We run robotics displays in science centres and showrooms, and our own technicians repair them.
We need a dexterous robotic hand on a table stand that shows visitors what such a hand can do.

1. It is a left hand of adult size: at most 95 mm across the palm and 200 mm from wrist to middle fingertip.
2. It has six separately commanded movements over eleven joints. Each finger curls at two joints; the thumb bends at two and also swings across the palm. It must point, count, make a fist and pinch a coin.
3. Grip at the pads is 0.45 kg for each finger and 1 kg for the thumb, throughout the stroke.
4. Any movement takes at most 1.5 s from end to end, unloaded.
5. With the power off and the hand held fast, a closed finger must resist 67 N pulling it open at the middle of its first segment.
6. It stands free on a table, and no pose may tip it. The foot fits in 110 x 110 mm, the height is at most 420 mm and the whole weighs at most 1.2 kg.
7. It runs on our 24 V, 3 A adapters (5.5 x 2.5 mm barrel plug, centre positive) and draws at most 40 W. One button on the front starts the show and cuts all power. Our computers connect by RS485.
8. It works indoors, in the dry, eight hours a day, with staff present.
9. A technician exchanges a finger in 15 minutes without disturbing the others. The hand comes off its stand without either being opened.
10. We need 200 a year, at a build cost of at most €2,500 each. Tooling may cost €5,000 in all.
11. The builder is a small machining and 3D-printing shop. It can cut straight gear teeth only, and its fitters assemble by hand.

---

**1. What the targets ask of one finger**

A first segment is 37 mm long, so 67 N at its middle is 67 x 0.0185 = 1.24 N m at the knuckle, held without current. Four fingers across a 95 mm palm allow a pitch of about 20 mm. I set it at 19.3 mm, with fingers 17 mm wide.

**2. Six motors in the hand, none in the stand**

Motors in the base could pull cords through the column. A 0.8 mm steel cord (0.3 mm² of metal, about 100 GPa) 300 mm long stretches 1.1 mm under 112 N. That is 9° on a 7 mm crank, and six cords would need setting each time the hand comes off. One motor per joint also loses: a 33 mm gear motor in a 37 mm segment leaves no room for a screw or worm, and eleven motors spoil the price.

So six 12 mm coreless motors sit in the hand, with three gear ratios. The fingers fan out, so their motors converge below. Middle and ring motors end less than 1 mm apart, so even a 13 mm motor would not fit.

**3. A screw that holds with the power off**

A ball screw would grip harder but would run back, so it would need a brake. An M4 x 0.7 screw at about 30% efficiency locks itself.

- Gearhead: 21:1 would close a finger in 1.0 s, but its pad would give only 4.2 N at the ends of the stroke, where 4.4 N is asked. So the fingers have 26:1. That takes two planetary stages, like the thumb's 35:1, and the motor keeps its length.
- Speed: 18,000 / 26 = 692 rpm, or 8.1 mm/s. The stroke is 10 mm, so a finger closes in 1.24 s.
- Pull: 2 mN m x 26 x 0.8 = 41.6 mN m at the screw. 2π x 0.0416 x 0.3 / 0.0007 gives 112 N, and 179 N at the current limit.
- Mean knuckle torque, with a tenth lost in the links: 0.64 N m.

The nut is a bronze barrel lying across the screw. A brass yoke straddles the screw and pulls on its axis, so the nut does not cock. The round ends of the nut's slots are the finger's stops.

**4. Where the 67 N goes**

With the finger closed, the drive link acts only 3.6 mm from the knuckle axis, so the screw sees 1.24 / 0.0036 = 340 N. The small thrust bearing stands on two disc springs. At 210 N they have given 0.28 mm, and the screw's collar lands on a ledge in the aluminium block. The ledge takes the other 130 N on 16 mm², or 8 MPa. The bearing never sees more than 210 N of its 590 N static rating.

**5. Two joints from one motor**

A crossed stainless link turns the outer segment through 87° while the knuckle turns 90°. A small spring pulls each finger open, which keeps pins, nut and thread on the flanks that grip. The first segment is stainless, because its cheeks are only 1.5 mm thick and hold pressed pins.

**6. A thumb that faces two fingers**

The thumb's root lies between index and middle finger, so a coin is held at three points. Its bend motor lies in its first segment. The screw pushes 150 N, or 240 N at the limit, through two side links. The outer joint follows through a hooked link that passes over the motor.

The swing needs 90° and must also hold itself, so it uses a worm and a 28-tooth wheel: 18,000 / (48 x 28) = 13.4 rpm, or 1.1 s for 90°. Straight-cut teeth would touch the worm at points. The shop cannot cut throated ones, so the bronze wheel is bought.

**7. A finger that slides out**

The palm frame is a 7 mm aluminium plate with four grooves. Each finger, with its motor, slides down to a stop pin and takes two M2 screws from behind. The control board sits lower on the same face, clear of those screws, and sheds heat into the plate through a pad.

**8. A light hand on a small foot**

A 5 mm steel plate closes the base and puts about 240 g at table level. The thumb and its root weigh some 125 g. Even if all of it stood 60 mm forward, the centre of gravity would move 125 x 60 / 975 = 8 mm. The curled fingers, 150 g about 20 mm forward, add 3 mm. The feet stand 33 mm out.

**9. Wires, button and wrist**

- The latching button switches the whole 24 V supply. A sequencer board in the base sends the gestures over RS485, and a socket behind the side notch joins the same bus.
- One four-core lead rises through the column to an M8 connector in the wrist. Four radial screws free the hand, and spare turns of lead let the plug follow it out.
- The thumb's 1.1 mm high-flex lead hangs in a free loop between two clips, which takes up both bend and swing.

**Making the pieces, at 200 a year**

- Covers, base, column and fingertips: eleven different nylon pieces. Injection moulds for them would exceed the tooling money, so they are powder-printed. Most painted sliding fits get 0.3 mm a side; bush and link-pin seats in the tips are reamed afterwards.
- Palm frame, knuckle blocks, swing housing, wrist pieces, thumb carrier and thumb segment: milled aluminium, with inside corners to suit the cutters.
- First segments: milled stainless. Drive links: milled brass.
- Drive screws, worm and swing shaft: turned, hardened and ground. Nuts, rings and bushes: turned bronze.
- Flat links and ballast: laser-cut, with holes finished in a jig.
- Fingertip caps: silicone, pressed in two small moulds and stretched over a bead.
- Return springs: coiled from 0.45 mm wire. Circuit boards: etched and soldered.
- Bought: motors, worm wheel, thrust bearings, disc springs, pins, screws, connectors, button.

**Assembly**

1. Build the swing gearbox. Slide the wheel in and press the shaft through it.
2. Build each finger on its block in bare metal, then add pad, cover and cap.
3. Pin the thumb to its carrier and close its cover.
4. Screw frame and gearbox to the wrist ring; fit the palm cover, then the thumb.
5. Fit the board, slide in the fingers, plug in the leads and close the back.
6. Fit column, button and supply socket to the base. Tie the lead, fit the wrist adapter and connect and mount the hand.
7. Plug in the sequencer and screw on the ballast plate.

To change a finger: three screws for the back cover, one plug, two screws, then slide.

**Check against the brief**

1. Size: met. About 83 mm across the palm, 92 mm with the thumb's root; 180 mm to the middle fingertip.
2. Movements: six drives and eleven joints, met. Point, count and fist: met, as each finger curls alone, through 90° and 87°. Coin pinch to be tested: the two finger pads sit about 10 mm either side of the thumb pad's middle.
3. Finger grip, 4.4 N: met by estimate, with 4.2 x 26 / 21 = 5.2 N at the ends of the stroke at steady current and 7.9 N where finger meets thumb. The current limit gives 1.6 times as much for short grips. The screw then pulls 179 N, but at 35% efficiency instead of 30% it would reach the 210 N at which its collar lands; pull and grip are to be tested, and if it lands, the current limit must come down. Thumb grip, 9.8 N: about 10 N at its weakest by estimate, with no real margin; to be tested. Before release its 35:1 gearhead must become a 48:1, like the swing's (10 x 48 / 35 = 13.7 N, in 1.1 s).
4. Speed: 1.24 s for a finger, 0.8 s for thumb bend, 1.1 s for swing, all at full motor speed. Starting, and slowing before its stop, may cost a finger the 0.26 s left. An even ramp loses half its own time, so two ramps of 0.26 s each just fit; to be tested.
5. Holding 67 N: met by calculation. 340 N is 39 MPa in the M4 screw and 45 MPa at the crank pin's holes, where 303 stainless yields at about 240. Under 50% efficiency the screw can't run back.
6. Foot 91 x 87 mm, height about 365 mm, mass about 975 g: met. Standing in every pose: expected from the sum above; to be tested. A sideways push of about 1 N at a raised fingertip does tip it (9.6 N x 36 / 350), so staff must keep visitors from pushing. The largest foot and mass allowed would still give under 2 N (11.8 N x 55 / 350), so the hand must be shown out of visitors' reach. Whether every site can do that is still to be asked of the buyer. The stand does not carry weights hung on the hand.
7. Supply: the six motors at their limit take 6 x 12 V x 0.5 A = 36 W, which leaves 4 W for losses and logic; to be tested. A 90% converter would use it all (36 / 0.9 = 40 W), so the controller must cap the motors' total current; the model has no such cap yet. Plug, button and RS485: met.
8. Daily running: wear of screws, bushes, motor brushes and thumb lead to be tested, at up to 2,800 rounds of the 10 s show a day. The knuckles are open, so dust gets in; intervals for cleaning and greasing must be set.
9. Finger exchange: the others stay in place; time to be tested. Hand off the stand unopened: met.
10. Cost: not costed. Piece prices at 200 a year, and those of cap moulds and jigs against the €5,000, are to be obtained. Printed covers, one motor size and the bought wheel serve it.
11. Shop limits: met. The worm is threaded on the lathe and its wheel is bought.

There are no touch sensors, so grip is judged from motor current. A push on the back of a finger that overcomes its spring still finds the play in the joints.

design.py (build123d, millimetres) builds the pieces and their assembly, and ends with product, the parts list, where each made piece names the folder of its shop programs. Its other words: bodies: what moves as one, the first standing still; joins: how the copies of a body hold; joints: a tree, each at 0 in the pose drawn; flexible: thin and springy; stops: copies that meet at the end of a range; loops: pins that close a linkage; couples: gears, screws, belts and cables; springs: their two ends; cables: drawn only; order: each copy with the way it comes from, and how far; show: about six seconds of the product at work; in_place: wound, tied or threaded where it sits; yearly: how many are made in a year; spec: the ratings, loads, sizes and flows of such a product; drives: what moves each axis; tools: tool points with their payload. Part 1 of 4:

FILE: design.py
"""Five-finger linkage hand (left, six drives, eleven joints) on its demonstration stand."""

import functools
import math
from bisect import bisect
from itertools import accumulate

from build123d import *


# ---------------------------------------------------------------- fits and fasteners
LEAD_IN = 0.3  # chamfer at the mouths of bores
PRINT_GAP = 0.2  # a side, between a print and its neighbour
PRINT_FIT = 0.3  # a side, where a painted print slides on or into its neighbour
SLIDE_GAP = 0.05  # a side, between cut metal faces
POCKET_R = 2.1  # inside corners that a 4 mm cutter makes
PIVOT_D, LINK_PIN_D = 3, 2.5  # ISO 8734 dowel pins
PIN_PLAY, PIN_PRESS = 0.03, 0.02  # running holes are reamed so much over their pin, holding ones so much under it
PIVOT_SEAT, LINK_PIN_SEAT = PIVOT_D - PIN_PRESS, LINK_PIN_D - PIN_PRESS
BUSH_D, BUSH_L, BUSH_PRESS = 4, 3.6, 0.04
NYLON_BUSH_SEAT, NYLON_PIN_SEAT = BUSH_D - 0.05, LINK_PIN_D - 0.08  # nylon needs the tighter press
BUSH_PLAY = 0.05  # as turned; pressing the bush in takes up half of it
CLEAR = {1.6: 1.8, 2: 2.2, 2.5: 2.8, 3: 3.4}  # clearance holes by thread
PITCH = {1.6: 0.35, 2: 0.4, 2.5: 0.45, 3: 0.5, 4: 0.7}
CAP_HEAD = {2: (3.8, 2), 2.5: (4.5, 2.5), 3: (5.5, 3)}  # ISO 4762: across, high
SUNK_HEAD = {1.6: 3, 2: 4.48, 3: 6.72}  # ISO 7046 and ISO 10642: across
ROUND_HEAD = {2.5: (4.7, 1.4), 3: (5.7, 1.65)}  # ISO 7380: across, high
INSERT_L = {2: 3, 3: 4}  # heat-set inserts, in holes of d + 1

# ---------------------------------------------------------------- stand
BASE_FOOT, BASE_TOP = (91, 87, 17), (72, 66, 13)  # wide, deep, corner radius
BASE_Z, BASE_H, BASE_EDGE_R = 1, 48, 3
BASE_WALL, BASE_ROOF = 2.5, 6
NOTCH_W, NOTCH_H, NOTCH_R, NOTCH_X = 20, 22, 8, -34
PANEL_Z, JACK_Y = 16, -20  # button and supply socket
PANEL_HOLE, PANEL_PAD, PANEL_T = 12.4, 17.5, 2.5
JACK_X = 41.5  # the socket's flat seat
BALLAST, BALLAST_T = (82.5, 78.5, 13.5), 5
BALLAST_SCREWS, BASE_POST_D = [(x, y) for x in (-20, 20) for y in (-32.5, 32.5)], 8
FOOT_D, FOOT_H = 8, 1.5
FEET = [(x, y) for x in (-33, 33) for y in (-33.5, 33.5)]
BALLAST_TOP = FOOT_H + BALLAST_T
COLUMN, COLUMN_BORE = (49, 35, 13), (41, 27, 6.5)
COLUMN_SUNK, COLUMN_FLOOR = 1.5, 8
COLUMN_SCREWS = [(x, y) for x in (-15, 15) for y in (-8, 8)]
CABLE_WAY = (20, 16, 5)
TIE_POST, TIE_AT, TIE, TIE_HEAD = (4, 4, 9), (0, 10), (2.5, 1), (4.7, 3.6)  # the post that the hand's lead is tied to; the tie's strap and head
WRIST_Z, COLLAR_H = 186, 5
CROSS_X, CROSS_Z, CROSS_SEAT, CROSS_BORE = 15, -9, 15, 5.2  # screws of the wrist adapter
CROSS_PAD = 7  # pads in the column's bore, on which these screws clamp it to the adapter
PLUG_DEPTH, SPIGOT_H, SPIGOT_PLAY, ADAPTER_WAY = 11, 8.5, 0.02, (25, 20, 5)  # the adapter's lower and upper spigots; the upper one's play, a side; its bore
ADAPTER_TAPPED = 5.5
COLUMN_Z = BASE_H - COLUMN_SUNK
COLUMN_L = WRIST_Z - COLLAR_H - COLUMN_Z

# ---------------------------------------------------------------- wrist; heights from here on are above the ring's underside
RING_FOOT, RING_TOP, RING_H = (48, 34, 13), (57, 37, 16), 16
SOCKET, SOCKET_DEPTH = (42, 28, 10), 12
REGISTER, DECK_Z, SEAT_Z, GROOVE_R = (52.6, 32.6, 14.5), 18, 17, 3.1  # the covers' register and the grooves in it
OUTLET_AT, OUTLET_D, OUTLET_PITCH = (4.5, -2), 10, 0.75  # the M10 x 0.75 hole of the wrist socket
RADIAL_ANGLE, RADIAL_Z, RADIAL_SEAT = 35, 5, 11.7  # four M3 screws in the corners
RADIAL_BORE = 6.2  # their counterbores

# ---------------------------------------------------------------- screw drive, from the motor's face along its shaft
MOTOR_D, MOTOR_L, GEARHEAD_L, ENCODER_L = 12, 33, 10, 3  # the gearhead's output stage runs on into its nose
MOTOR_RPM, MOTOR_TORQUE = 18000, (0.002, 0.0032)  # N m: steady, and at the driver's limit of 0.5 A
GEARHEAD, BEND_GEARHEAD, SWING_GEARHEAD = 26, 35, 48
GEARHEAD_YIELD, SCREW_YIELD, LINK_YIELD, WORM_YIELD = 0.8, 0.3, 0.9, 0.27  # screws, pins, guides and worm run in lithium grease with PTFE
NOSE_D, FINGER_NOSE_D = 9, 10  # of the thumb's two motors and of the fingers'; each thrust ring has a fine thread of the same size
NOSE_L, NOSE_FLAT, NOSE_PLAY = 3.5, 4.1, 0.02  # the nose is pushed in; a set screw on its flat clocks and holds the motor
SET_SCREW_AT, SET_SCREW_L, SET_BOSS = 2, 4, 8.4  # M2; its boss, from the axis
SHAFT_D, TANG_T, TANG_END = 3, 1.2, 5.1
BEARING_BORE, BEARING_D, BEARING_W, RACE_T, RACE_GAP = 4, 8, 3.5, 1, 0.2  # thrust ball bearing F4-8M, static rating 590 N
JOURNAL_D, TAIL_D = BEARING_BORE + 0.005, BEARING_BORE - 0.03  # k5 in the bearing; running in the thrust ring
PRONG_D, PRONG_L = 3.6, 1.5  # a spindle's slotted end is turned down, so that only its whole round touches the ring
RING_START, RING_L, RING_THREAD_L, RING_PITCH, RING_SLOT = 3.7, 3.5, 1.8, 0.5, (1, 0.8)  # the thrust ring; its slot: wide, deep
RING_END, PILOT_PLAY = RING_START + RING_L, 0.02  # beyond its thread the ring is a plain pilot in the bored core
END_FLOAT = 0.03  # in the thumb's drives the ring is run in until it touches, then backed off 20 degrees
RING_TAPPED, RING_BORED = RING_START + RING_THREAD_L + 1.5 * RING_PITCH, RING_END + 0.2
SCREW_D, SCREW_LEAD, SHOULDER_BORE = 4, 0.7, 4.4  # M4
THUMB_COLLAR_D, THUMB_BEARING_AT = 6.4, RING_END + 1
THUMB_SHOULDER = THUMB_BEARING_AT + BEARING_W
THUMB_THREAD_START = THUMB_SHOULDER + 1.3
# A finger's bearing stands on two disc springs in series. At 210 N (the motor pulls 179 N at its limit) the screw's collar lands on a ledge of the block and takes all further load.
DISC_D, DISC_BORE, DISC_T, DISC_H = 8, 4.2, 0.4, 0.6  # DIN 2093 A 8
DISC_PRELOAD, DISC_TRAVEL = 0.01, 0.15  # of each; the ring is run in 15 degrees past touching, so there is no end float
FINGER_COLLAR_D, FINGER_BEARING_AT, DISC_SEAT_D = 9.3, RING_END + 1.2, DISC_D + 0.1
LEDGE = FINGER_BEARING_AT + 2 * (DISC_TRAVEL - DISC_PRELOAD)
DISCS_AT = FINGER_BEARING_AT + BEARING_W
FINGER_SHOULDER, CHANNEL_START = DISCS_AT + 2 * (DISC_H - DISC_PRELOAD), 14.3
# The nut is a barrel across the screw, so its links pull on the screw's axis. Its ends run in two slots, whose round ends are the stops.
NUT_D, NUT_PLAY, NUT_EYE_R, NUT_WALL = 7, 0.04, 4.7, 2
EYE_R, SHANK_W, WAIST_R, EYE_LEAD_IN = 2.2, 3, 4, 0.2  # links

# ---------------------------------------------------------------- fingers: X across, -Y towards the palm side, Z along
FINGERS = ("index", "middle", "ring", "little")
KNUCKLE_X, KNUCKLE_Z, FAN = (-29, -9.7, 9.7, 29), (101.5, 106, 104.5, 98.5), (-7, -2, 3, 8)
KNUCKLE_Y = 4.5
DRIVE_TILT, DRIVE_Y = 4, -4.7  # a drive leans out of its cradle and passes in front of the knuckle, in line with the crank
OPEN, CLOSED = -15, 75  # first segment, from the line of its drive
POSE = (OPEN, CLOSED, CLOSED, CLOSED)
FIRST_L = 37
ANCHOR_ARM, CRANK_ARM, LEVER_ARM = (6.5, -46), (7.2, 72), (6.7, 45.5)  # radius, angle: on block, first and outer segment
DRIVE_LINK_L, DRIVE_LINK_W, YOKE_GAP, YOKE_ROOT = 16.4, 8, 4.4, 2.4  # a yoke that straddles the screw
COUPLING_L, LINK_T, LINK_SLOT = 36.4, 2, 2.2
BLOCK_W, BLOCK_BACK, BLOCK_FRONT, BLOCK_L = 11, 6.7, NUT_D / 2 + NUT_WALL, 42.6  # its back from the knuckle, its front from the screw
BLOCK_FOOT_W, BLOCK_FOOT_BACK, BLOCK_FOOT_L = 12, 3.2, 10  # it is wider round the drive's bore, in front of the cradle
KNUCKLE_R, BOSS_R, TONGUE_ROOT, CHANNEL_END, CRANK_HOLLOW = 3.3, 2.5, -2.5, -3.4, (-3.9, -5.5)
CHANNEL_W, CHANNEL_FLOOR, CHANNEL_R = DRIVE_LINK_W + 4 * SLIDE_GAP, NUT_EYE_R + 0.3, 1.55
BLOCK_SCREWS, CRADLE_PIN_AT, SHORT_PIN_L, CRADLE_PIN_OUT = (-14.5, -21), -9.8, 6, 2.5
LEAD_SCREW_L = 33.3
FIRST_W, FORK_W, FORK_R, CHEEK_R = 14.2, 11.2, 2.6, 4
FIRST_FRONT, FIRST_BACK, BRIDGE, BACK_BEVEL = -5.2, 6.6, (10.5, 26.5), 1.2
TROUGH_W, TROUGH_FLOOR = 5.4, 5.7  # the way of the coupling link and the return spring
# The return spring pulls the outer segment open, and so keeps every pin, the nut and the screw on the flank on which they grip.
SPRING_WIRE, SPRING_D, SPRING_COILS, SPRING_FREE = 0.45, 3.2, 21, 14.5
SPRING_ANCHOR, SPRING_ARM, SPRING_PIN_D, SPRING_SLOT = (3.9, 18.5), (4, -149), 1.5, 3.8  # its pins in the first and the outer segment
COVER_SCREW_AT, COVER_SEAT_D = (0, 13.5), 5
PAD_PEGS, PAD_PEG, PAD_HOLE = ((-4.7, 21), (4.7, 21)), (1.6, 1.5), (2, 2)  # across, long
# Skins are rows of: z, x from and to, y from and to, fullness of the section (2 an ellipse, 5 nearly square),
# or fullness in front, fullness behind and the y at which the two meet.
FINGER_ROWS = ((-7, -8.5, 8.5, -8.6, 9.6, (5, 3, 0.5)), (12, -8.5, 8.5, -8.6, 10.6, (5, 2.9, 0.5)), (24, -8.5, 8.5, -8.2, 10, (5, 3.1, 0.5)),
               (37, -8.4, 8.4, -8.2, 8.8, (5, 4.2, 0.3)), (46, -8.4, 8.4, -8.2, 8.4, (5, 4.6, 0.1)))
COVER_ROOT_R, COVER_CHEEK_R, COVER_BACK = 5, 7.6, (7.5, 35)
WINDOW_W, WINDOW_R, PALM_BRIDGE = 12.6, 2, (13.5, 25.5)
TONGUE_W, TONGUE_R, NECK_Z, CAP_Z = FORK_W - 2 * PRINT_GAP, 6, 8, 10  # the bushes stand proud of the tongue and take the side thrust
CAP_ROWS, CAP_DOME = ((CAP_Z, -7.9, 7.9, -7.8, 6.6, 2.8), (20, -7.8, 7.8, -7.6, 6.1, 2.6), (30, -7.3, 7.3, -7.1, 5, 2.3)), 7
CAP_PAD, PAD_BLEND = (50, (-3.2, 33.8)), 3  # the pinching pad: the angle at which it looks towards the tip, its middle; the radius round its edge
PEG, PEG_Y, PEG_L = (10.4, 9, 3.5), -0.7, 21
PEG_TAPER, BEAD, BEAD_AT, CAP_STRETCH = 1, 0.5, 3, 0.15  # a cap's socket is smaller than its peg

# ---------------------------------------------------------------- palm
PALM_ROWS = ((15, -28.3, 28.3, -18.3, 18.4, 3), (24, -33.3, 33.3, -18.8, 20.6, 3.1), (37, -37.7, 37.7, -18.5, 22, 3.5), (55, -40, 40, -16.5, 22, 3.6),
             (80, -41, 41, -14.2, 21.6, 3.5), (112, -41.3, 41.3, -11.5, 19.5, 3.3))
PALM_WALL, SEAM_Y, LIP_W, LIP_Z = 1.8, 6, 1.5, (26, 82)  # seam and lip
RIM, RIM_Y, RIM_SLOPE = ((-46, 90.6), (-29, 94.2), (-9.7, 98.6), (9.7, 97), (29, 90.6), (46, 84)), -12, 14
MOUND_ROWS = ((-33, -2, 12, -0.5, 10, 2.2), (-28, -8, 16, -6, 13, 2.2), (-22, -13.5, 19, -10.8, 16, 2.2), (-15, -19, 20.5, -15.3, 18, 2.2), (-7, -22.5, 20.5, -19, 19, 2.2))
RIDGE_AT, RIDGE = (-15, -9, 49), (25, 14, 28)  # the swell round the thumb's root: half axes
SHELL_SCREWS, POST_D, BOSS_D, BOSS_FLOOR = ((-18.2, 86), (18.2, 86), (0, 21.5)), 5.6, 7, 2.5
FRAME_FRONT, FRAME_FLOOR, FRAME_BACK, BOARD_RISE = 7, KNUCKLE_Y + BLOCK_BACK, 14, 0.6
FRAME_SIDE, FRAME_DROP = ((19.6, SEAT_Z), (23.9, 21.3), (27.2, 25.6), (32, 42), (34.5, 66)), 8.5
CRADLE_L, CRADLE_R, CRADLE_LEAD_IN = 77.5, 2.2, 0.5
CRADLE_FLARE = ((-BLOCK_W / 2, -12), (BLOCK_W / 2, -12), (BLOCK_W / 2 + 1.5, 0), (-BLOCK_W / 2 - 1.5, 0))
WINDOW, WINDOWS_AT = (18, 13, 3), ((-12.5, 30), (12, 28.3))
FOOT_SCREWS, FOOT_TAPPED = (-11.5, -5.5, 5.5, 11.5), 7.5
BOARD, BOARD_T, BOARD_Z = (46, 42, 2), 1, 60
BOARD_SCREWS, BOARD_BOSS_D = [(x, y) for x in (-20.3, 20.3) for y in (-7.5, 18.2)], 4.4
MOTOR_SOCKETS = ((17.25, -20), (5.75, -20), (-5.75, -20), (-17.25, -20), (11.5, -8.5), (-11.5, -8.5))  # their mouths: four fingers, bend, swing
BUS_SOCKET_AT = (0, -8.5)
HEAT_PAD, HEAT_PAD_AT = (34, 16, 0.75), (0, 7.5)  # squeezed between the frame and the board, under converters and drivers

# ---------------------------------------------------------------- thumb; heights from the centre of its root, along the swing axis
ROOT_AT, ROOT_TILT = (-19.5, -24, 47), 24
SWING_POSE, SWING_TRAVEL = 5, 90
ROOT_R, ROOT_L, ROOT_FOOT, ROOT_WALL = 18.2, 31.2, -8, 1.3
EGG = (2, 3.3, 0)  # round towards the palm, fuller towards the thumb
ROOT_ROWS = tuple((z, -r, r, -r, reach, EGG) for z, r, reach in ((ROOT_FOOT - 1, 17.6, 26.5), (-2, ROOT_R, 28.6), (10, ROOT_R, ROOT_L), (19, 17.6, ROOT_L)))
ROOT_DOME = 13.5
ROOT_MOUTH, ROOT_MOUTH_Y, ROOT_SILL = 21.4, -1, 18
ROOT_BROW, ROOT_HEEL = ((40, 22), (21, 24), (11, 34)), ((18, ROOT_FOOT), (36, 0))  # side outline above and below the snout
ROOT_NOTCH, ROOT_NOTCH_ANGLE = (6, 1.6), 48
WELL_X, WELL_D, WELL_WALL, WELL_FLOOR = 13.8, 4.2, 1, 2
ROOT_GAP, LINING, LINING_BORE = 0.6, 1, 33  # the root's socket in the palm
ROOT_SEAT = ROOT_FOOT - 0.5
MODULE, WHEEL_TEETH, WORM_PITCH_D, BACKLASH, FLANK = 0.5, 28, 6.2, 0.04, math.tan(math.radians(20))
WHEEL_D, WHEEL_W, WHEEL_HUB, WHEEL_BORE = 15.5, 4, (9, 3), 6  # its hub: across, long
WORM_L, WORM_SPAN, WORM_Z = 7, 9.4, -16  # its thread; between its shoulders
WORM_LEAD, WORM_TIP, WORM_ROOT = math.pi * MODULE, WORM_PITCH_D + 2 * MODULE, WORM_PITCH_D - 2.5 * MODULE
WORM_NECK, WORM_BEVEL = 4.9, 0.6
WORM_Y = (WHEEL_TEETH * MODULE + WORM_PITCH_D) / 2
WORM_MIDDLE = RING_END + BEARING_W + WORM_SPAN / 2
WORM_SHOULDERS, WORM_END = (WORM_MIDDLE - WORM_SPAN / 2, WORM_MIDDLE + WORM_SPAN / 2), 2 * WORM_MIDDLE - RING_START
WHEEL_TOP, WHEEL_BOTTOM, WHEEL_GAP = WORM_Z + WHEEL_W / 2, WORM_Z - WHEEL_W / 2 - WHEEL_HUB[1], 0.2
GEARBOX_H, GEARBOX_R, GEARBOX_END = 10.8, 5.5, NOSE_L - WORM_MIDDLE
GEARBOX_TOP, GEARBOX_BOTTOM = WORM_Z + GEARBOX_H / 2, WHEEL_BOTTOM - 3.5
UPPER_ARM_R, LOWER_ARM_CORNER = 6.5, 7
WHEEL_POCKETS = ((18.4, WHEEL_BOTTOM - WHEEL_GAP, 4.8), (15.2, WHEEL_TOP - WHEEL_W - WHEEL_GAP, 8.1))  # wide, lower side, and how far behind the swing axis they end
LUG_W, LUG_SPAN, LUG_END, NOSE_END = 3, (9.9, 12.9), -13, 12.5  # the carrier's stop lug: it swings between the housing's nose and its leg
LEG_Y, LEG_SCREWS, LEG_TAPPED = (-9.7, -2.1), (7.9, 12.8), 6.5
UPPER_BUSH, LOWER_BUSH = (8, 10, 11.6, 3.9), (5, 7, 8.5, 3.6)  # journal, seat, flange, length
SWING_BUSH_PRESS, FLANGE_T, KNURL_PRESS = 0.03, 0.6, 0.06
# The shaft's head is a flange that carries the thumb, on a pilot, a dowel and three screws; these stand in front of the thumb, where a driver reaches them.
HEAD_D, HEAD_T, HEAD_STEP, PILOT_D, PILOT_L = 19, 2.7, (10.6, 0.3), 5, 2.5  # its step runs on the upper bush: across, high
HEAD_CIRCLE, HEAD_SCREW_ANGLES, HEAD_DOWEL_ANGLE = 6.8, (220, 270, 320), 180
HEAD_TOP = GEARBOX_TOP + FLANGE_T + HEAD_STEP[1] + HEAD_T
SHAFT_END = GEARBOX_BOTTOM - FLANGE_T
# Carrier and first segment
BEND_AT, THUMB_CLOSED, THUMB_OPEN = (20, 13), 4, -31
CARRIER_W, CARRIER_BASE, CARRIER_TOP, CARRIER_ARM_R = 20.2, (31.6, 9, 3), HEAD_TOP + 3.5, 3.6
THUMB_W, THUMB_GAP, THUMB_BACK, THUMB_FRONT, TAIL_R = 16, 12.4, 1.5, -9, 4.6
CARRIER_GAP = THUMB_W + 4 * SLIDE_GAP
THUMB_DRIVE, THUMB_SCREW_L = (-7, 5), 24.5
PUSH_ARM, PUSH_LINK_L, PUSH_LINK_T, PUSH_BOSS_D = (8, 87), 12, 1.5, 6  # two side links from the nut push on two pins in the carrier
TAIL_W, PIVOT_LUG = THUMB_W - 2 * PUSH_LINK_T - 4 * SLIDE_GAP, (-3.6, -4.5, 3.2)  # between the side links; the full width round the pivot: front, foot, top
PUSH_BOSS_W = TAIL_W + 4 * SLIDE_GAP + 2 * SHORT_PIN_L
TIP_AT, THUMB_ANCHOR_ARM, THUMB_LEVER_ARM, TIP_POSE = (-3, 46.3), (5.5, -110), (7, 82), 18
HOOK, HOOK_R, HOOK_W = ((4.3, 5), (1.4, 39.7), (-6.6, 39.9)), 3, 2.6  # corners of the thumb link, which passes over the motor
LINK_SPACER = (2.7, 4, 7)  # bore, outside, length
THUMB_SCREW_AT = (-1.8, 22)
THUMB_ROWS = ((5, -10.1, 10.1, -15.6, 7.4, 4.5), (22, -10.1, 10.1, -15.6, 6.4, 4.5), (38, -10, 10, -15.3, 5.2, 4.5), (53, -9.8, 9.8, -14.6, 4.6, 4.5))
THUMB_WALL, THUMB_SEAT, THUMB_RIB = 1.3, (14, 36), 1  # each half of the cover sits on a side wall, from and to, between two ribs
THUMB_COVER_ENDS = ((9, 11), (9, 49), (-4, 50), (-17, 43.2), (-17, 14), (-6, 9))
THUMB_TONGUE_W, THUMB_TONGUE_R, THUMB_NECK_Z, THUMB_CAP_Z = THUMB_GAP - 2 * PRINT_GAP, 4.6, 5.3, 6.8
THUMB_CAP_ROWS, THUMB_CAP_DOME = ((THUMB_CAP_Z, -9.4, 9.4, -11.1, 5.7, 3), (12.8, -9.3, 9.3, -10.8, 5.1, 2.7), (17.8, -8.8, 8.8, -10.2, 4.1, 2.4)), 7
THUMB_PAD = (55, (-5.7, 21.7))  # it faces the pads of index and middle finger when the thumb is swung out and closed
THUMB_PEG, THUMB_PEG_Y, THUMB_PEG_L = (13.2, 11, 4.2), -2.9, 12

# ---------------------------------------------------------------- bought electrics
BUTTON_BARREL, BUTTON_HEAD, BUTTON_HEAD_H, BUTTON_D, BUTTON_TRAVEL = 12, 14, 1.5, 9, 1.5
BUTTON_THREAD_L, BUTTON_DEPTH, BUTTON_TABS, BUTTON_TAB_L = 12, 18, (-2.5, 2.5), 5
JACK_NECK, JACK_FLATS, JACK_L, JACK_FLANGE, JACK_FLANGE_H = 12, 11, 14, 13.8, 2
JACK_MOUTH, JACK_DEEP, JACK_PIN, JACK_TAGS, JACK_TAG = 6.3, 10, 2.45, (0, -4, 4), (2.2, 0.4, 4.5)
PANEL_NUT_AF, PANEL_NUT_Z, BUTTON_NUT_H, JACK_NUT_H = 14, 2, 3, 4.3
BARREL_D, GRIP_D, GRIP_L, RELIEF_L, LEAD_D = 5.5, 12.5, 13, 13, 3.4  # the adapter's plug, 5.5 x 2.5
# Board connectors: wide, thick, long in the way of the plug.
SH_6, PICO_4, XH_2, XH_4 = (8, 2.9, 4.3), (9.8, 2, 6.1), (7.4, 5.75, 7), (12.4, 5.75, 7)
XH_4_SIDE = (12.4, 6.1, 7)
M8_THREAD, M8_BORE, M8_PINS, M8_PIN = (8, 1, 6), 5.5, ((-1.7, 0.5), (1.7, 0.5), (-1.1, -1.45), (1.1, -1.45)), (1, 4.5)  # thread: across, pitch, long
OUTLET_HEX, OUTLET_TAIL, M8_PLUG = (12, 2.5), 6, (9.6, 7, 30)  # across flats, high; behind the seat; the plug: across, its nut, long
SOCKET_WALL, PLUG_PRESS, PLUG_GRIP = 0.4, 0.04, 2  # a plug stands so far out of its socket
SEQUENCER, SEQUENCER_T, SEQUENCER_AT, SPACER_L = (56, 40, 2), 1.6, (-5, 6.5), 3
SEQUENCER_SCREWS = [(x, y) for x in (-12, 23.5) for y in (-15.5, 15.5)]
SUPPLY_SOCKETS, HAND_SOCKET_AT, HEADER_AT = ((13, -14.5), (-3, -14.5)), (5, -4), (-28, -6.5)  # from the jack, from the button
MOTOR_LEAD_D, HAND_LEAD_D, BUS_LEAD_D, WIRE_D, LEAD_BEND = 1.5, 3, 2.4, 1.3, 5
THUMB_LEAD_D, LEAD_CLIP, CLIP_BRACKET = 1.1, (3, 2.5, 0.8), (54, 12.8, 2.5)  # its clips: across, long, slit; the lower one's bracket: angle, inner radius, width
COIL_Z, COIL_R, COIL_PITCH = 64, 10, 32


# ================================================================ linkage geometry, in the Y-Z plane of a finger
def polar(radius, angle, centre=(0, 0)):
    """The point at that angle from +Z towards -Y."""
    return centre[0] - radius * math.sin(math.radians(angle)), centre[1] + radius * math.cos(math.radians(angle))


def bearing(start, end):
    return math.degrees(math.atan2(start[0] - end[0], end[1] - start[1]))


def turned(point, angle, centre=(0, 0)):
    return polar(math.hypot(*point), bearing((0, 0), point) + angle, centre)


def lever_angle(anchor, pivot, lever, link):
    """Where a lever points whose pin hangs on a link from a fixed anchor: the four-bar's closing angle."""
    span = math.dist(anchor, pivot)
    return bearing(anchor, pivot) + 180 - math.degrees(math.acos((span**2 + lever**2 - link**2) / (2 * span * lever)))


ANCHOR, CRANK, LEVER = polar(*ANCHOR_ARM), polar(*CRANK_ARM), polar(*LEVER_ARM)
SPRING_EYE = polar(*SPRING_ARM)
THUMB_ANCHOR, THUMB_LEVER = polar(*THUMB_ANCHOR_ARM), polar(*THUMB_LEVER_ARM)
THUMB_LINK_END = turned(THUMB_LEVER, TIP_POSE, TIP_AT)
CARRIER_ANCHOR = turned(THUMB_ANCHOR, THUMB_CLOSED, BEND_AT)
PUSH_PIN = turned(polar(*PUSH_ARM), THUMB_CLOSED, BEND_AT)


def outer_angle(first):
    """The outer segment's angle from the drive's line."""
    return lever_angle(ANCHOR, polar(FIRST_L, first), LEVER_ARM[0], COUPLING_L) - LEVER_ARM[1]


def nut_height(first):
    y, z = turned(CRANK, first)
    return z - math.sqrt(DRIVE_LINK_L**2 - (y - DRIVE_Y) ** 2)


def spring_end(first):
    """The return spring's pin in the outer segment, seen from the first."""
    return turned(SPRING_EYE, outer_angle(first) - first, (0, FIRST_L))


def spring_length(first):
    """Inside its hooks."""
    return math.dist(SPRING_ANCHOR, spring_end(first)) + SPRING_PIN_D


def thumb_nut_height(bend):
    y, z = polar(PUSH_ARM[0], PUSH_ARM[1] + THUMB_CLOSED - bend)
    return z - math.sqrt(PUSH_LINK_L**2 - (y - THUMB_DRIVE[0]) ** 2)


NUT_ENDS = [(DRIVE_Y, nut_height(a)) for a in (OPEN, CLOSED)]
THUMB_NUT_ENDS = [(THUMB_DRIVE[0], thumb_nut_height(a)) for a in (THUMB_OPEN, THUMB_CLOSED)]
*HEAD_SCREWS, HEAD_DOWEL = [polar(HEAD_CIRCLE, a - 90) for a in (*HEAD_SCREW_ANGLES, HEAD_DOWEL_ANGLE)]


def on_root(y, z):
    """A point of the hand's side view, seen from the tilted swing axis."""
    return turned((y - ROOT_AT[1], z - ROOT_AT[2]), -ROOT_TILT)


# ================================================================ shapes that several pieces use
def hinged(point, angle=0):
    return Location((0, *point), (angle, 0, 0))


def across(point, x=0):
    """Turns Z along +X at a point of the side view."""
    return Location((x, *point), (0, 90, 0))


def inset(outline, by):
    wide, deep, radius = outline
    return wide - 2 * by, deep - 2 * by, radius - by


def contour(*circles):
    """The face inside a band laid anticlockwise round circles (u, v, radius): radius 0 is a corner, a negative one a hollow."""
    runs = []
    for (u0, v0, r0), (u1, v1, r1) in zip(circles, circles[1:] + circles[:1]):
        out = math.atan2(v1 - v0, u1 - u0) - math.acos((r0 - r1) / math.hypot(u1 - u0, v1 - v0))
        runs.append([Vector(u + r * math.cos(out), v + r * math.sin(out)) for u, v, r in ((u0, v0, r0), (u1, v1, r1))])
    edges = []
    for (start, end), (following, _) in zip(runs, runs[1:] + runs[:1]):
        edges.append(Edge.make_line(start, end))
        if (following - end).length > 1e-6:
            edges.append(Edge.make_tangent_arc(end, end - start, following))
    return Face(Wire(edges))


def round_body(*steps):
    """A solid turned about Z through (diameter, z) points."""
    with BuildPart() as body:
        with BuildSketch(Plane.XZ):
            Polygon((0, steps[0][1]), *[(d / 2, z) for d, z in steps], (0, steps[-1][1]), align=None)
        revolve(axis=Axis.Z)
    return body.part


def pin_hole(d, length, lead=LEAD_IN):
    """A through hole with a lead-in at each end, about its middle."""
    return round_body((d + 2 * lead, -length / 2), (d, lead - length / 2), (d, length / 2 - lead), (d + 2 * lead, length / 2))


def tapped_hole(d, depth):
    """A blind thread from z = 0 down, with the tap drill's hole under it."""
    core, floor = d - PITCH[d], -depth - 2 * PITCH[d]
    return round_body((d, 1), (d, -depth), (core, -depth), (core, floor), (0.01, floor - 0.3 * core))


def insert_hole(d, depth):
    return round_body((d + 1, 0.5), (d + 1, -depth))


def sunk_hole(d, depth):
    """Clearance and a 90 degree seat for a countersunk head that is flush at z = 0."""
    return round_body((SUNK_HEAD[d] + 1, 0.5), (CLEAR[d], (CLEAR[d] - SUNK_HEAD[d]) / 2), (CLEAR[d], -depth))


def stepped_hole(d, bore, depth):
    """Clearance under z = 0, and a well for the head above it."""
    return round_body((bore, 2 * ROOT_L), (bore, 0), (CLEAR[d], 0), (CLEAR[d], -depth))


def drive_bore(nose, ledge, seat=0, shoulder=0):
    """The seat of the motor's nose, the thrust ring's thread, the core that pilots the ring, and a screw's bearing seat."""
    core, beyond = nose - RING_PITCH, [(seat, ledge), (seat, shoulder)] if seat else []
    return round_body((nose + 2 * LEAD_IN, 0), (nose, LEAD_IN), (nose, RING_TAPPED), (core, RING_TAPPED), (core, ledge), *beyond)


def set_screw_seat(drive):
    """The nose's flat under its set screw, Z outward."""
    return drive * Location((0, NOSE_FLAT, SET_SCREW_AT), (-90, 0, 0))


def set_screw_hole(drive):
    return set_screw_seat(drive) * round_body((2, 0), (2, SET_BOSS))  # M2


def clipped(cover, place):
    """The cover with a slit sleeve that grips the thumb's lead. A bell mouth lets the lead out towards its loop."""
    (outside, long, slit), bore = LEAD_CLIP, THUMB_LEAD_D
    with BuildPart() as whole:
        add(cover)
        with Locations(place):
            Cylinder(outside / 2, long, align=(Align.CENTER, Align.CENTER, Align.MIN))
            add(round_body((outside, -long), (bore + 2 * LEAD_IN, 0), (bore, 2 * LEAD_IN), (bore, long), (bore + 2 * LEAD_IN, long + 1)), mode=Mode.SUBTRACT)
            Box(slit, outside / 2, long, align=(Align.CENTER, Align.MIN, Align.MIN), mode=Mode.SUBTRACT)
    return whole.part


def section(z, x0, x1, y0, y1, n_front, n_back, mid):
    """One outline of a skin: two halves of a superellipse that meet at y = mid."""
    x, half, edges = (x0 + x1) / 2, (x1 - x0) / 2, []
    for reach, power in ((y0 - mid, n_front), (y1 - mid, n_back)):
        turns = [k * math.pi / 200 for k in range(201)]
        fine = [Vector(x + half * math.copysign(abs(math.cos(t)) ** (2 / power), math.cos(t)), mid + reach * round(math.sin(t), 9) ** (2 / power), z) for t in turns]
        run = [0, *accumulate((b - a).length for a, b in zip(fine, fine[1:]))]
        spots = [(bisect(run, s := run[-1] * k / 12) - 1, s) for k in range(1, 12)]
        points = [fine[0], *(fine[i] + (fine[i + 1] - fine[i]) * ((s - run[i]) / (run[i + 1] - run[i])) for i, s in spots), fine[-1]]
        ways = [Vector(0, math.copysign(run[-1] / 12, way * reach), 0) for way in (1, -1)]
        edges.append(Edge.make_spline(points, ways, parameters=list(range(13)), scale=False))
    return Wire(edges)


def evened(rows, count):
    """Rows at even steps, on curves that pass through the given ones and never overshoot them."""
    steps = [math.hypot(b[0] - a[0], max(abs(v - u) for u, v in zip(a[1:5], b[1:5]))) for a, b in zip(rows, rows[1:])]
    rates = [[(v - u) / h for u, v in zip(a, b)] for a, b, h in zip(rows, rows[1:], steps)]
    slopes = [rates[0], *([2 * p * q / (p + q) if p * q > 0 else 0 for p, q in zip(a, b)] for a, b in zip(rates, rates[1:])), rates[-1]]
    for i in range(count):
        s, k = i * sum(steps) / (count - 1), 0
        while k < len(steps) - 1 and s > steps[k]:
            s, k = s - steps[k], k + 1
        t, h = s / steps[k], steps[k]
        yield [(1 + 2 * t) * (1 - t) ** 2 * a + t * (1 - t) ** 2 * h * p + t * t * (3 - 2 * t) * b + t * t * (t - 1) * h * q
               for a, b, p, q in zip(rows[k], rows[k + 1], slopes[k], slopes[k + 1])]


@functools.cache
def skin(rows, wall=0, dome=0):
    """A smooth solid along Z through rows, or the room that lies a wall's thickness inside it. A dome closes its top."""
    rows = [(*r[:5], *(r[5] if isinstance(r[5], tuple) else (r[5], r[5], (r[3] + r[4]) / 2))) for r in rows]
    near = [(rows[max(k - 1, 0)], rows[min(k + 1, len(rows) - 1)]) for k in range(len(rows))]
    rows = [(r[0], *(r[i] + wall * math.hypot(1, (b[i] - a[i]) / (b[0] - a[0])) * (1 if i % 2 else -1) for i in range(1, 5)), *r[5:]) for r, (a, b) in zip(rows, near)]
    if dome:
        z, x0, x1, y0, y1, front, back, mid = rows[-1]
        rows += [(z + (dome - wall) * math.sqrt(1 - f * f), x0 * f, x1 * f, mid + (y0 - mid) * f, mid + (y1 - mid) * f, front, back, mid) for f in (0.97, 0.9, 0.8, 0.65, 0.5, 0.3, 0.12)]
    return Solid.make_loft([section(*r) for r in evened(rows, 20 if dome else 12)])


# ================================================================ where things stand
FLIP = Rot(0, 180, 0)
HAND = Pos(0, 0, WRIST_Z)
MODULES = [Location((x, KNUCKLE_Y, z), (0, fan, 0)) for x, z, fan in zip(KNUCKLE_X, KNUCKLE_Z, FAN)]  # in the hand
ROOT = Location(ROOT_AT, (ROOT_TILT, 0, 0))  # in the hand
CRADLE = hinged((0, 0), -DRIVE_TILT)  # in a knuckle block
FINGER_DRIVE = Pos(0, DRIVE_Y, -BLOCK_L)  # in a knuckle block; a drive's Y is the side of its set screw
WORM_DRIVE = across((WORM_Y, WORM_Z), WORM_MIDDLE) * Rot(180, 0, 0)  # in the gearbox
BEND_DRIVE = hinged(THUMB_DRIVE, 180)  # in the thumb
RADIALS = [Location((sx * (SOCKET[0] / 2 - SOCKET[2]), sy * (SOCKET[1] / 2 - SOCKET[2]), RADIAL_Z), (0, 0, 90 * (1 - sx) + sx * sy * RADIAL_ANGLE)) * Rot(0, 90, 0)
           for sx in (-1, 1) for sy in (-1, 1)]  # from the centres of the wrist's corners, Z outward
CROSSES = [Location((x, 0, CROSS_Z), (-90 * side, 0, 0)) for side in (-1, 1) for x in (-CROSS_X, CROSS_X)]  # Z outward
ADAPTER_HOLES = [*((3, place * Pos(0, 0, SOCKET[2] - SPIGOT_PLAY)) for place in RADIALS), *((2.5, place * Pos(0, 0, COLUMN_BORE[1] / 2 - PRINT_FIT)) for place in CROSSES)]
THUMB_CLIP = Location((-5.2, -14, 13), (-19, 0, -40))  # in the thumb; a clip's Z leads away from the loop, its Y out of its slit
ROOT_CLIP = Location((9.3, 10.3, -5), (172, 25, 40))  # in the gearbox
FRONT_LEAN = math.degrees(math.atan((BASE_FOOT[1] - BASE_TOP[1]) / 2 / (BASE_H - BASE_Z)))
BUTTON_PANEL = BASE_WALL * math.cos(math.radians(FRONT_LEAN))
BUTTON = Location((0, -BASE_FOOT[1] / 2 + (PANEL_Z - BASE_Z) * math.tan(math.radians(FRONT_LEAN)), PANEL_Z), (90 - FRONT_LEAN, 0, 0))
JACK = across((JACK_Y, PANEL_Z), JACK_X)
CONTROL_BOARD = Plane((0, FRAME_BACK + BOARD_RISE, BOARD_Z), x_dir=(-1, 0, 0), z_dir=(0, 1, 0)).location  # in the hand
FRAME_MIDDLE = (FRAME_FRONT + FRAME_BACK) / 2
LEG_MIDDLE = sum(LEG_Y) / 2


def backward(x, y, z):
    """Turns Z towards the back of the hand."""
    return Location((x, y, z), (-90, 0, 0))


# ================================================================ stand
def make_base():
    def taper(by, top):
        share = (top - BASE_Z) / (BASE_H - BASE_Z)
        with BuildPart() as body:
            with BuildSketch(Plane.XY.offset(BASE_Z)):
                RectangleRounded(*inset(BASE_FOOT, by))
            with BuildSketch(Plane.XY.offset(top)):
                RectangleRounded(*inset([a + (b - a) * share for a, b in zip(BASE_FOOT, BASE_TOP)], by))
            loft()
        return body.part

    with BuildPart() as room:
        add(taper(BASE_WALL, BASE_H - BASE_ROOF))
        with BuildSketch(Plane.XY.offset(BALLAST_TOP)):  # posts for the ballast plate
            with Locations(*BALLAST_SCREWS):
                Circle(BASE_POST_D / 2)
        extrude(amount=BASE_H, mode=Mode.SUBTRACT)
        with Locations((*TIE_AT, BASE_H - BASE_ROOF)):  # post for the cable tie, with a heel under the strap
            Box(*TIE_POST, align=(Align.CENTER, Align.CENTER, Align.MAX), mode=Mode.SUBTRACT)
        with Locations((*TIE_AT, BASE_H - BASE_ROOF - TIE_POST[2])):
            Box(TIE_POST[0] + 2 * TIE[1], TIE_POST[1], TIE[0], align=(Align.CENTER, Align.CENTER, Align.MIN), mode=Mode.SUBTRACT)
        with BuildSketch(Plane.YZ.offset(NOTCH_X)):  # hood over the notch
            RectangleRounded(*inset((NOTCH_W, 2 * NOTCH_H, NOTCH_R), -BASE_WALL))
        extrude(amount=-NOTCH_W, mode=Mode.SUBTRACT)
        with BuildSketch(Plane(JACK).offset(-PANEL_T)):  # flat pad behind the supply socket
            Circle(PANEL_PAD / 2)
        extrude(amount=2 * PANEL_T, mode=Mode.SUBTRACT)
    with BuildPart() as base:
        add(taper(0, BASE_H))
        fillet(base.edges().group_by(Axis.Z)[-1], BASE_EDGE_R)
        add(room.part, mode=Mode.SUBTRACT)
        with BuildSketch(Plane.YZ.offset(NOTCH_X)):
            RectangleRounded(NOTCH_W, 2 * NOTCH_H, NOTCH_R)
        extrude(amount=-NOTCH_W, mode=Mode.SUBTRACT)
        with BuildSketch(Plane.XY.offset(COLUMN_Z)):  # the column's seat
            RectangleRounded(*inset(COLUMN, -PRINT_FIT))
        extrude(amount=COLUMN_SUNK, mode=Mode.SUBTRACT)
        with BuildSketch(Plane.XY.offset(BASE_H)):
            RectangleRounded(*CABLE_WAY)
            with Locations(*COLUMN_SCREWS):
                Circle(CLEAR[3] / 2)
        extrude(amount=-BASE_ROOF, mode=Mode.SUBTRACT)
        with Locations(*[Pos(x, y, BALLAST_TOP) * FLIP for x, y in BALLAST_SCREWS]):
            add(insert_hole(3, 8), mode=Mode.SUBTRACT)
        with Locations(BUTTON):
            Cylinder(PANEL_HOLE / 2, 4 * PANEL_T, mode=Mode.SUBTRACT)
        with Locations(JACK):
            add(round_body((JACK_FLANGE + 1, 2 * PANEL_T), (JACK_FLANGE + 1, 0), (PANEL_HOLE, 0), (PANEL_HOLE, -PANEL_T), (PANEL_PAD, -PANEL_T), (PANEL_PAD, -2 * PANEL_T)),
                mode=Mode.SUBTRACT)
    return base.part


def make_ballast_plate():
    with BuildPart() as plate:
        with BuildSketch():
            RectangleRounded(*BALLAST)
            with Locations((NOTCH_X - NOTCH_W / 2 + 0.5, 0)):
                RectangleRounded(NOTCH_W, NOTCH_W + 2 * BASE_WALL + 1, 1, mode=Mode.SUBTRACT)
            with Locations(*[(x + SEQUENCER_AT[0], y + SEQUENCER_AT[1]) for x, y in SEQUENCER_SCREWS]):
                Circle(3 / 2, mode=Mode.SUBTRACT)  # M3
        extrude(amount=BALLAST_T)
        with Locations(*[Pos(x, y) * FLIP for x, y in BALLAST_SCREWS]):
            add(sunk_hole(3, BALLAST_T), mode=Mode.SUBTRACT)
    return plate.part


def make_column():
    with BuildPart() as column:
        with BuildSketch():
            RectangleRounded(*COLUMN)
            RectangleRounded(*CABLE_WAY, mode=Mode.SUBTRACT)
        extrude(amount=COLUMN_L)
        chamfer(column.faces().sort_by(Axis.Z)[0].outer_wire().edges(), 2 * LEAD_IN)
        with BuildSketch(Plane.XY.offset(COLUMN_FLOOR)):
            RectangleRounded(*COLUMN_BORE)
        extrude(amount=COLUMN_L, mode=Mode.SUBTRACT)
        with BuildSketch(Plane.XY.offset(COLUMN_L)):  # pads that lie on the adapter's spigot
            with Locations((-CROSS_X, 0), (CROSS_X, 0)):
                Rectangle(CROSS_PAD, COLUMN[1])
            RectangleRounded(*inset(COLUMN_BORE, -PRINT_FIT), mode=Mode.INTERSECT)
            RectangleRounded(*inset(COLUMN_BORE, PRINT_FIT), mode=Mode.SUBTRACT)
        extrude(amount=-PLUG_DEPTH)
        with Locations(*[Pos(x, y) * FLIP for x, y in COLUMN_SCREWS]):
            add(insert_hole(3, COLUMN_FLOOR - 1.5), mode=Mode.SUBTRACT)
        with Locations(*[Pos(0, 0, COLUMN_L + COLLAR_H) * place * Pos(0, 0, CROSS_SEAT) for place in CROSSES]):
            add(stepped_hole(2.5, CROSS_BORE, 4), mode=Mode.SUBTRACT)
    return column.part


def make_wrist_adapter():
    """Metal, with its threads cut in it; its screws clamp the ring and the column on to its two spigots."""
    with BuildPart() as adapter:
        with BuildSketch():
            RectangleRounded(*COLUMN)
        extrude(amount=-COLLAR_H)
        chamfer(adapter.edges().group_by(Axis.Z)[0], LEAD_IN)
        with BuildSketch():  # spigot in the wrist ring
            RectangleRounded(*inset(SOCKET, SPIGOT_PLAY))
        extrude(amount=SPIGOT_H)
        with BuildSketch():  # spigot in the column
            RectangleRounded(*inset(COLUMN_BORE, PRINT_FIT))
        extrude(amount=-COLLAR_H - PLUG_DEPTH)
        ends = adapter.edges().group_by(Axis.Z)
        chamfer(ends[0] + ends[-1], 2 * LEAD_IN)
        with BuildSketch():
            RectangleRounded(*ADAPTER_WAY)
        extrude(amount=COLLAR_H + PLUG_DEPTH, both=True, mode=Mode.SUBTRACT)
        for d, place in ADAPTER_HOLES:
            add(place * tapped_hole(d, ADAPTER_TAPPED), mode=Mode.SUBTRACT)
    return adapter.part


# ================================================================ wrist and palm
def make_wrist_ring():
    with BuildPart() as ring:
        with BuildSketch():
            RectangleRounded(*RING_FOOT)
        with BuildSketch(Plane.XY.offset(RING_H)):
            RectangleRounded(*RING_TOP)
        loft()
        with BuildSketch(Plane.XY.offset(RING_H)):
            RectangleRounded(*REGISTER)
        extrude(amount=DECK_Z - RING_H)
        chamfer(ring.edges().group_by(Axis.Z)[-1], LEAD_IN)
        with BuildSketch():
            RectangleRounded(*SOCKET)
        extrude(amount=SOCKET_DEPTH, mode=Mode.SUBTRACT)
        chamfer(ring.faces().sort_by(Axis.Z)[0].inner_wires()[0].edges(), LEAD_IN)
        with BuildSketch(Plane.XY.offset(SEAT_Z)):  # grooves for the frame and the gearbox's leg
            with Locations((0, FRAME_MIDDLE)):
                Rectangle(RING_TOP[0], FRAME_BACK - FRAME_FRONT + 2 * SLIDE_GAP)
            with Locations((OUTLET_AT[0] - RING_TOP[0] / 2, LEG_MIDDLE)):
                RectangleRounded(RING_TOP[0], LEG_Y[1] - LEG_Y[0] + 2 * SLIDE_GAP, GROOVE_R)
        extrude(amount=DECK_Z - SEAT_Z, mode=Mode.SUBTRACT)
        with BuildSketch():
            with Locations(OUTLET_AT):
                Circle(OUTLET_D / 2)
            with Locations(*[(x, FRAME_MIDDLE) for x in FOOT_SCREWS]):
                Circle(CLEAR[3] / 2)
            with Locations(*[(ROOT_AT[0] + x, LEG_MIDDLE) for x in LEG_SCREWS]):
                Circle(CLEAR[2.5] / 2)
        extrude(amount=DECK_Z, mode=Mode.SUBTRACT)
        with Locations(*[place * Pos(0, 0, RADIAL_SEAT) for place in RADIALS]):
            add(stepped_hole(3, RADIAL_BORE, 4), mode=Mode.SUBTRACT)
    return ring.part


def cradle():
    """The room of a finger in the frame, below z = 0: chamfered edges, a flared mouth, and the notch that stops the block's pin."""
    outline, deep = (BLOCK_W + 2 * SLIDE_GAP, 2 * CRADLE_L, CRADLE_R), FRAME_FLOOR - FRAME_FRONT
    with BuildPart() as room:
        with BuildSketch():
            RectangleRounded(*inset(outline, -CRADLE_LEAD_IN))
        with BuildSketch(Plane.XY.offset(-CRADLE_LEAD_IN)):
            RectangleRounded(*outline)
        loft()
        with BuildSketch():
            RectangleRounded(*outline)
            Polygon(*CRADLE_FLARE, align=None)
        extrude(amount=-deep)
        with BuildSketch():
            SlotCenterPoint((0, 0), (0, CRADLE_PIN_AT), LINK_PIN_D + SLIDE_GAP)
        extrude(amount=FRAME_FRONT - FRAME_BACK)
    return room.part

def make_palm_frame():
    top = [(x, z - FRAME_DROP) for x, z in zip(KNUCKLE_X, KNUCKLE_Z)]
    edge = FRAME_SIDE[-1][0]
    with BuildPart() as frame:
        with BuildSketch(Plane.XZ.offset(-FRAME_FRONT)) as outline:
            Polygon(*FRAME_SIDE, (edge, top[-1][1] - 2.5), *top[::-1], (-edge, top[0][1] - 2.5), *[(-x, z) for x, z in FRAME_SIDE[::-1]], align=None)
            fillet(outline.vertices(), 2)
            with Locations(*WINDOWS_AT):
                RectangleRounded(*WINDOW, mode=Mode.SUBTRACT)
        extrude(amount=FRAME_FRONT - FRAME_BACK)
        with Locations(*[module * Location((0, FRAME_FRONT - KNUCKLE_Y, 0), (90, 0, 0)) for module in MODULES]):
            add(cradle(), mode=Mode.SUBTRACT)
        with BuildSketch(Plane(CONTROL_BOARD)):
            with Locations(*BOARD_SCREWS):
                Circle(BOARD_BOSS_D / 2)
        extrude(amount=-BOARD_RISE)
        with BuildSketch(Plane(CONTROL_BOARD)):
            with Locations(*BOARD_SCREWS):
                Circle(2 / 2)  # M2
        extrude(amount=-FRAME_BACK, mode=Mode.SUBTRACT)
        with Locations(*[module * backward(0, FRAME_BACK - KNUCKLE_Y, z) for module in MODULES for z in BLOCK_SCREWS]):
            add(sunk_hole(2, 4), mode=Mode.SUBTRACT)
        with Locations(*[backward(x, FRAME_MIDDLE, z) for x, z in SHELL_SCREWS]):
            Cylinder(CLEAR[2] / 2, FRAME_BACK, mode=Mode.SUBTRACT)
        with Locations(*[Pos(x, FRAME_MIDDLE, SEAT_Z) * FLIP for x in FOOT_SCREWS]):
            add(tapped_hole(3, FOOT_TAPPED), mode=Mode.SUBTRACT)
    return frame.part


@functools.cache
def palm_limits(y0, y1):
    """The slice of the hand between two depths, from the wrist ring up to the rim that follows the knuckles."""
    with BuildPart() as limits:
        with BuildSketch(Plane.XZ.offset(-RIM_Y)):
            with BuildLine():
                Spline(*RIM)
                Polyline(RIM[-1], (RIM[-1][0], 0), (RIM[0][0], 0), RIM[0])
            make_face()
        extrude(amount=RING_TOP[0], dir=(0, 1, math.tan(math.radians(RIM_SLOPE))), both=True)
        with Locations((0, y0, RING_H)):
            Box(WRIST_Z, y1 - y0, WRIST_Z, align=(Align.CENTER, Align.MIN, Align.MIN), mode=Mode.INTERSECT)
    return limits.part


def seam_band(y0, y1, more=0):
    return Solid.make_box(WRIST_Z, y1 - y0, LIP_Z[1] - LIP_Z[0] + 2 * more, Plane((-WRIST_Z / 2, y0, LIP_Z[0] - more)))


def register_room():
    with BuildPart() as room:
        with BuildSketch():
            RectangleRounded(*inset(REGISTER, -PRINT_GAP))
        extrude(amount=DECK_Z + PRINT_GAP)
    return room.part


def root_socket(gap, floor):
    """The room of the thumb's root cover at its side stop, grown by a gap."""
    r = ROOT_R + gap
    return ROOT * Rot(0, 0, 90) * Solid.extrude(Face(section(floor, -r, r, -r, ROOT_L + gap, *EGG)), (0, 0, 2 * ROOT_L))


def make_palm_cover():
    angle, inner, wide = CLIP_BRACKET
    with BuildPart() as room:
        add([skin(PALM_ROWS, PALM_WALL), ROOT * skin(MOUND_ROWS[1:], PALM_WALL)])
        add(root_socket(ROOT_GAP + LINING, ROOT_SEAT - LINING), mode=Mode.SUBTRACT)
        with BuildSketch(Plane.XZ.offset(-FRAME_FRONT)):  # posts that bear on the frame
            with Locations(*SHELL_SCREWS):
                Circle(POST_D / 2)
        extrude(amount=RING_TOP[1], mode=Mode.SUBTRACT)
    with BuildPart() as swell:
        Sphere(1, rotation=(0, 0, 90))
        scale(by=RIDGE)
    with BuildPart() as lip:
        add(skin(PALM_ROWS, PALM_WALL / 2 + PRINT_GAP / 2) & seam_band(SEAM_Y - LIP_W, SEAM_Y + LIP_W))
        add(skin(PALM_ROWS, PALM_WALL + PRINT_GAP), mode=Mode.SUBTRACT)
    with BuildPart() as cover:
        add([skin(PALM_ROWS), ROOT * skin(MOUND_ROWS), Pos(RIDGE_AT) * swell.part])
        add(root_socket(ROOT_GAP, ROOT_SEAT), mode=Mode.SUBTRACT)
        with Locations(ROOT * Pos(0, 0, ROOT_SEAT)):  # the mound ends flat in front of the socket
            Box(2 * ROOT_L, ROOT_L, ROOT_R, align=(Align.CENTER, Align.MAX, Align.MIN), mode=Mode.SUBTRACT)
            Cylinder(LINING_BORE / 2, 3 * LINING, mode=Mode.SUBTRACT)
        add(room.part, mode=Mode.SUBTRACT)
        with Locations(ROOT * WORM_DRIVE, *[module * CRADLE.inverse() * FINGER_DRIVE for module in MODULES[:2]]):  # where the wall comes near a motor
            Cylinder(MOTOR_D / 2 + PRINT_FIT, MOTOR_L + PRINT_FIT, align=(Align.CENTER, Align.CENTER, Align.MAX), mode=Mode.SUBTRACT)
        with Locations(ROOT * Pos(GEARBOX_END - PRINT_FIT, WORM_Y, WORM_Z)):  # and the gearbox's corner
            Box(GEARBOX_R, 2 * (GEARBOX_R + PRINT_FIT), GEARBOX_H + 2 * PRINT_FIT, align=(Align.MIN, Align.CENTER, Align.CENTER), mode=Mode.SUBTRACT)
        add(register_room(), mode=Mode.SUBTRACT)
        add(palm_limits(-RING_TOP[0], SEAM_Y), mode=Mode.INTERSECT)
        add(lip.part)
        with BuildSketch(Plane.XZ.offset(-FRAME_FRONT)):
            with Locations(*SHELL_SCREWS):
                Circle(POST_D / 2)
        extrude(amount=FRAME_FRONT - SEAM_Y)
        with Locations(*[backward(x, FRAME_FRONT, z) for x, z in SHELL_SCREWS]):
            add(insert_hole(2, 6), mode=Mode.SUBTRACT)
        with Locations(ROOT * Rot(0, 0, angle) * Pos(inner, 0, ROOT_SEAT - LINING)):  # bracket for the lead's clip, where the carrier never comes
            Box(ROOT_R - inner, wide, LINING, align=(Align.MIN, Align.CENTER, Align.MIN))
            Box(wide, wide, ROOT_CLIP.position.Z - ROOT_SEAT, align=(Align.MIN, Align.CENTER, Align.MIN))
    return clipped(cover.part, ROOT * ROOT_CLIP)


def make_back_cover():
    with BuildPart() as room:
        add(skin(PALM_ROWS, PALM_WALL))
        with BuildSketch(Plane.XZ.offset(-FRAME_BACK)):  # bosses that bear on the frame
            with Locations(*SHELL_SCREWS):
                Circle(BOSS_D / 2)
        extrude(amount=-FRAME_BACK, mode=Mode.SUBTRACT)
    with BuildPart() as cover:
        add(skin(PALM_ROWS) & palm_limits(SEAM_Y, RING_TOP[1]))
        add([room.part, register_room()], mode=Mode.SUBTRACT)
        add(skin(PALM_ROWS, PALM_WALL / 2) & seam_band(SEAM_Y - LIP_W, SEAM_Y + LIP_W + PRINT_GAP, PRINT_GAP), mode=Mode.SUBTRACT)
        with Locations(*[backward(x, FRAME_BACK + BOSS_FLOOR, z) for x, z in SHELL_SCREWS]):
            add(stepped_hole(2, WELL_D, BOSS_FLOOR), mode=Mode.SUBTRACT)
    return cover.part


def bare_board(outline, thickness, holes, screw):
    with BuildPart() as board:
        with BuildSketch():
            RectangleRounded(*outline)
            with Locations(*holes):
                Circle((screw + 0.2) / 2, mode=Mode.SUBTRACT)
        extrude(amount=thickness)
    return board.part


def make_control_board():
    return bare_board(BOARD, BOARD_T, BOARD_SCREWS, 2)


def make_sequencer_board():
    return bare_board(SEQUENCER, SEQUENCER_T, SEQUENCER_SCREWS, 3)


# ================================================================ screw drive
def driven_tail(end):
    """The two prongs that the motor's tang turns, and the whole round behind them that runs in the thrust ring."""
    root = RING_START + PRONG_L
    return (PRONG_D - 2 * EYE_LEAD_IN, RING_START), (PRONG_D, RING_START + EYE_LEAD_IN), (PRONG_D, root), (TAIL_D, root + EYE_LEAD_IN), (TAIL_D, end)


def tang_slot():
    half, mouth, floor = TANG_T / 2, RING_START, RING_START + PRONG_L
    with BuildPart() as slot:
        with BuildSketch(Plane.YZ):
            Polygon((-half - LEAD_IN, mouth), (half + LEAD_IN, mouth), (half, mouth + LEAD_IN), (half, floor), (-half, floor), (-half, mouth + LEAD_IN), align=None)
        extrude(amount=BEARING_BORE, both=True)
    return slot.part


def lead_screw(length, collar_d, collar_start, bearing_at):
    journal_end = bearing_at + BEARING_W
    with BuildPart() as screw:
        add(round_body(*driven_tail(collar_start), (collar_d, collar_start), (collar_d, bearing_at), (JOURNAL_D, bearing_at), (JOURNAL_D, journal_end),
                       (SCREW_D, journal_end + LEAD_IN), (SCREW_D, length - 0.5), (SCREW_D - 1, length)))
        add(tang_slot(), mode=Mode.SUBTRACT)
    return screw.part


def make_lead_screw():
    return lead_screw(LEAD_SCREW_L, FINGER_COLLAR_D, RING_END, FINGER_BEARING_AT)


def make_thumb_screw():
    return lead_screw(THUMB_SCREW_L, THUMB_COLLAR_D, RING_END + END_FLOAT, THUMB_BEARING_AT)


def sleeve(bore, outside, length, lead=0):
    with BuildPart() as ring:
        with BuildSketch():
            Circle(outside / 2)
            Circle(bore / 2, mode=Mode.SUBTRACT)
        extrude(amount=length)
        if lead:
            chamfer(ring.faces().sort_by(Axis.Z)[-1].outer_wire().edges(), lead)
    return ring.part


def thrust_ring(d):
    """A threaded gland with a pilot: the spindle's radial bearing, its stop towards the motor, and what takes up its end float."""
    (wide, deep), pilot = RING_SLOT, d - RING_PITCH - PILOT_PLAY
    with BuildPart() as ring:
        add(round_body((d, 0), (d, RING_THREAD_L - RING_PITCH / 2), (pilot, RING_THREAD_L), (pilot, RING_L - EYE_LEAD_IN), (pilot - 2 * EYE_LEAD_IN, RING_L)))
        Hole(BEARING_BORE / 2)
        chamfer(ring.faces().sort_by(Axis.Z)[-1].inner_wires()[0].edges(), EYE_LEAD_IN)
        Box(2 * d, wide, 2 * deep, mode=Mode.SUBTRACT)
    return ring.part


def make_thrust_ring():
    return thrust_ring(FINGER_NOSE_D)


def make_thumb_ring():
    return thrust_ring(NOSE_D)


def make_bush():
    return sleeve(PIVOT_D + BUSH_PLAY, BUSH_D + BUSH_PRESS, BUSH_L, LEAD_IN / 2)


def barrel_nut(length):
    """Its thread lies along X."""
    with BuildPart() as nut:
        Cylinder((NUT_D - NUT_PLAY) / 2, length)
        chamfer(nut.edges().filter_by(GeomType.CIRCLE), LEAD_IN)
        Cylinder(SCREW_D / 2, 2 * NUT_D, rotation=(0, 90, 0), mode=Mode.SUBTRACT)  # M4
    return nut.part


def make_nut_slider():
    return barrel_nut(BLOCK_W)


def make_thumb_nut():
    return barrel_nut(THUMB_W)


def nut_slot(ends):
    return contour(*[(*end, NUT_D / 2) for end in ends])
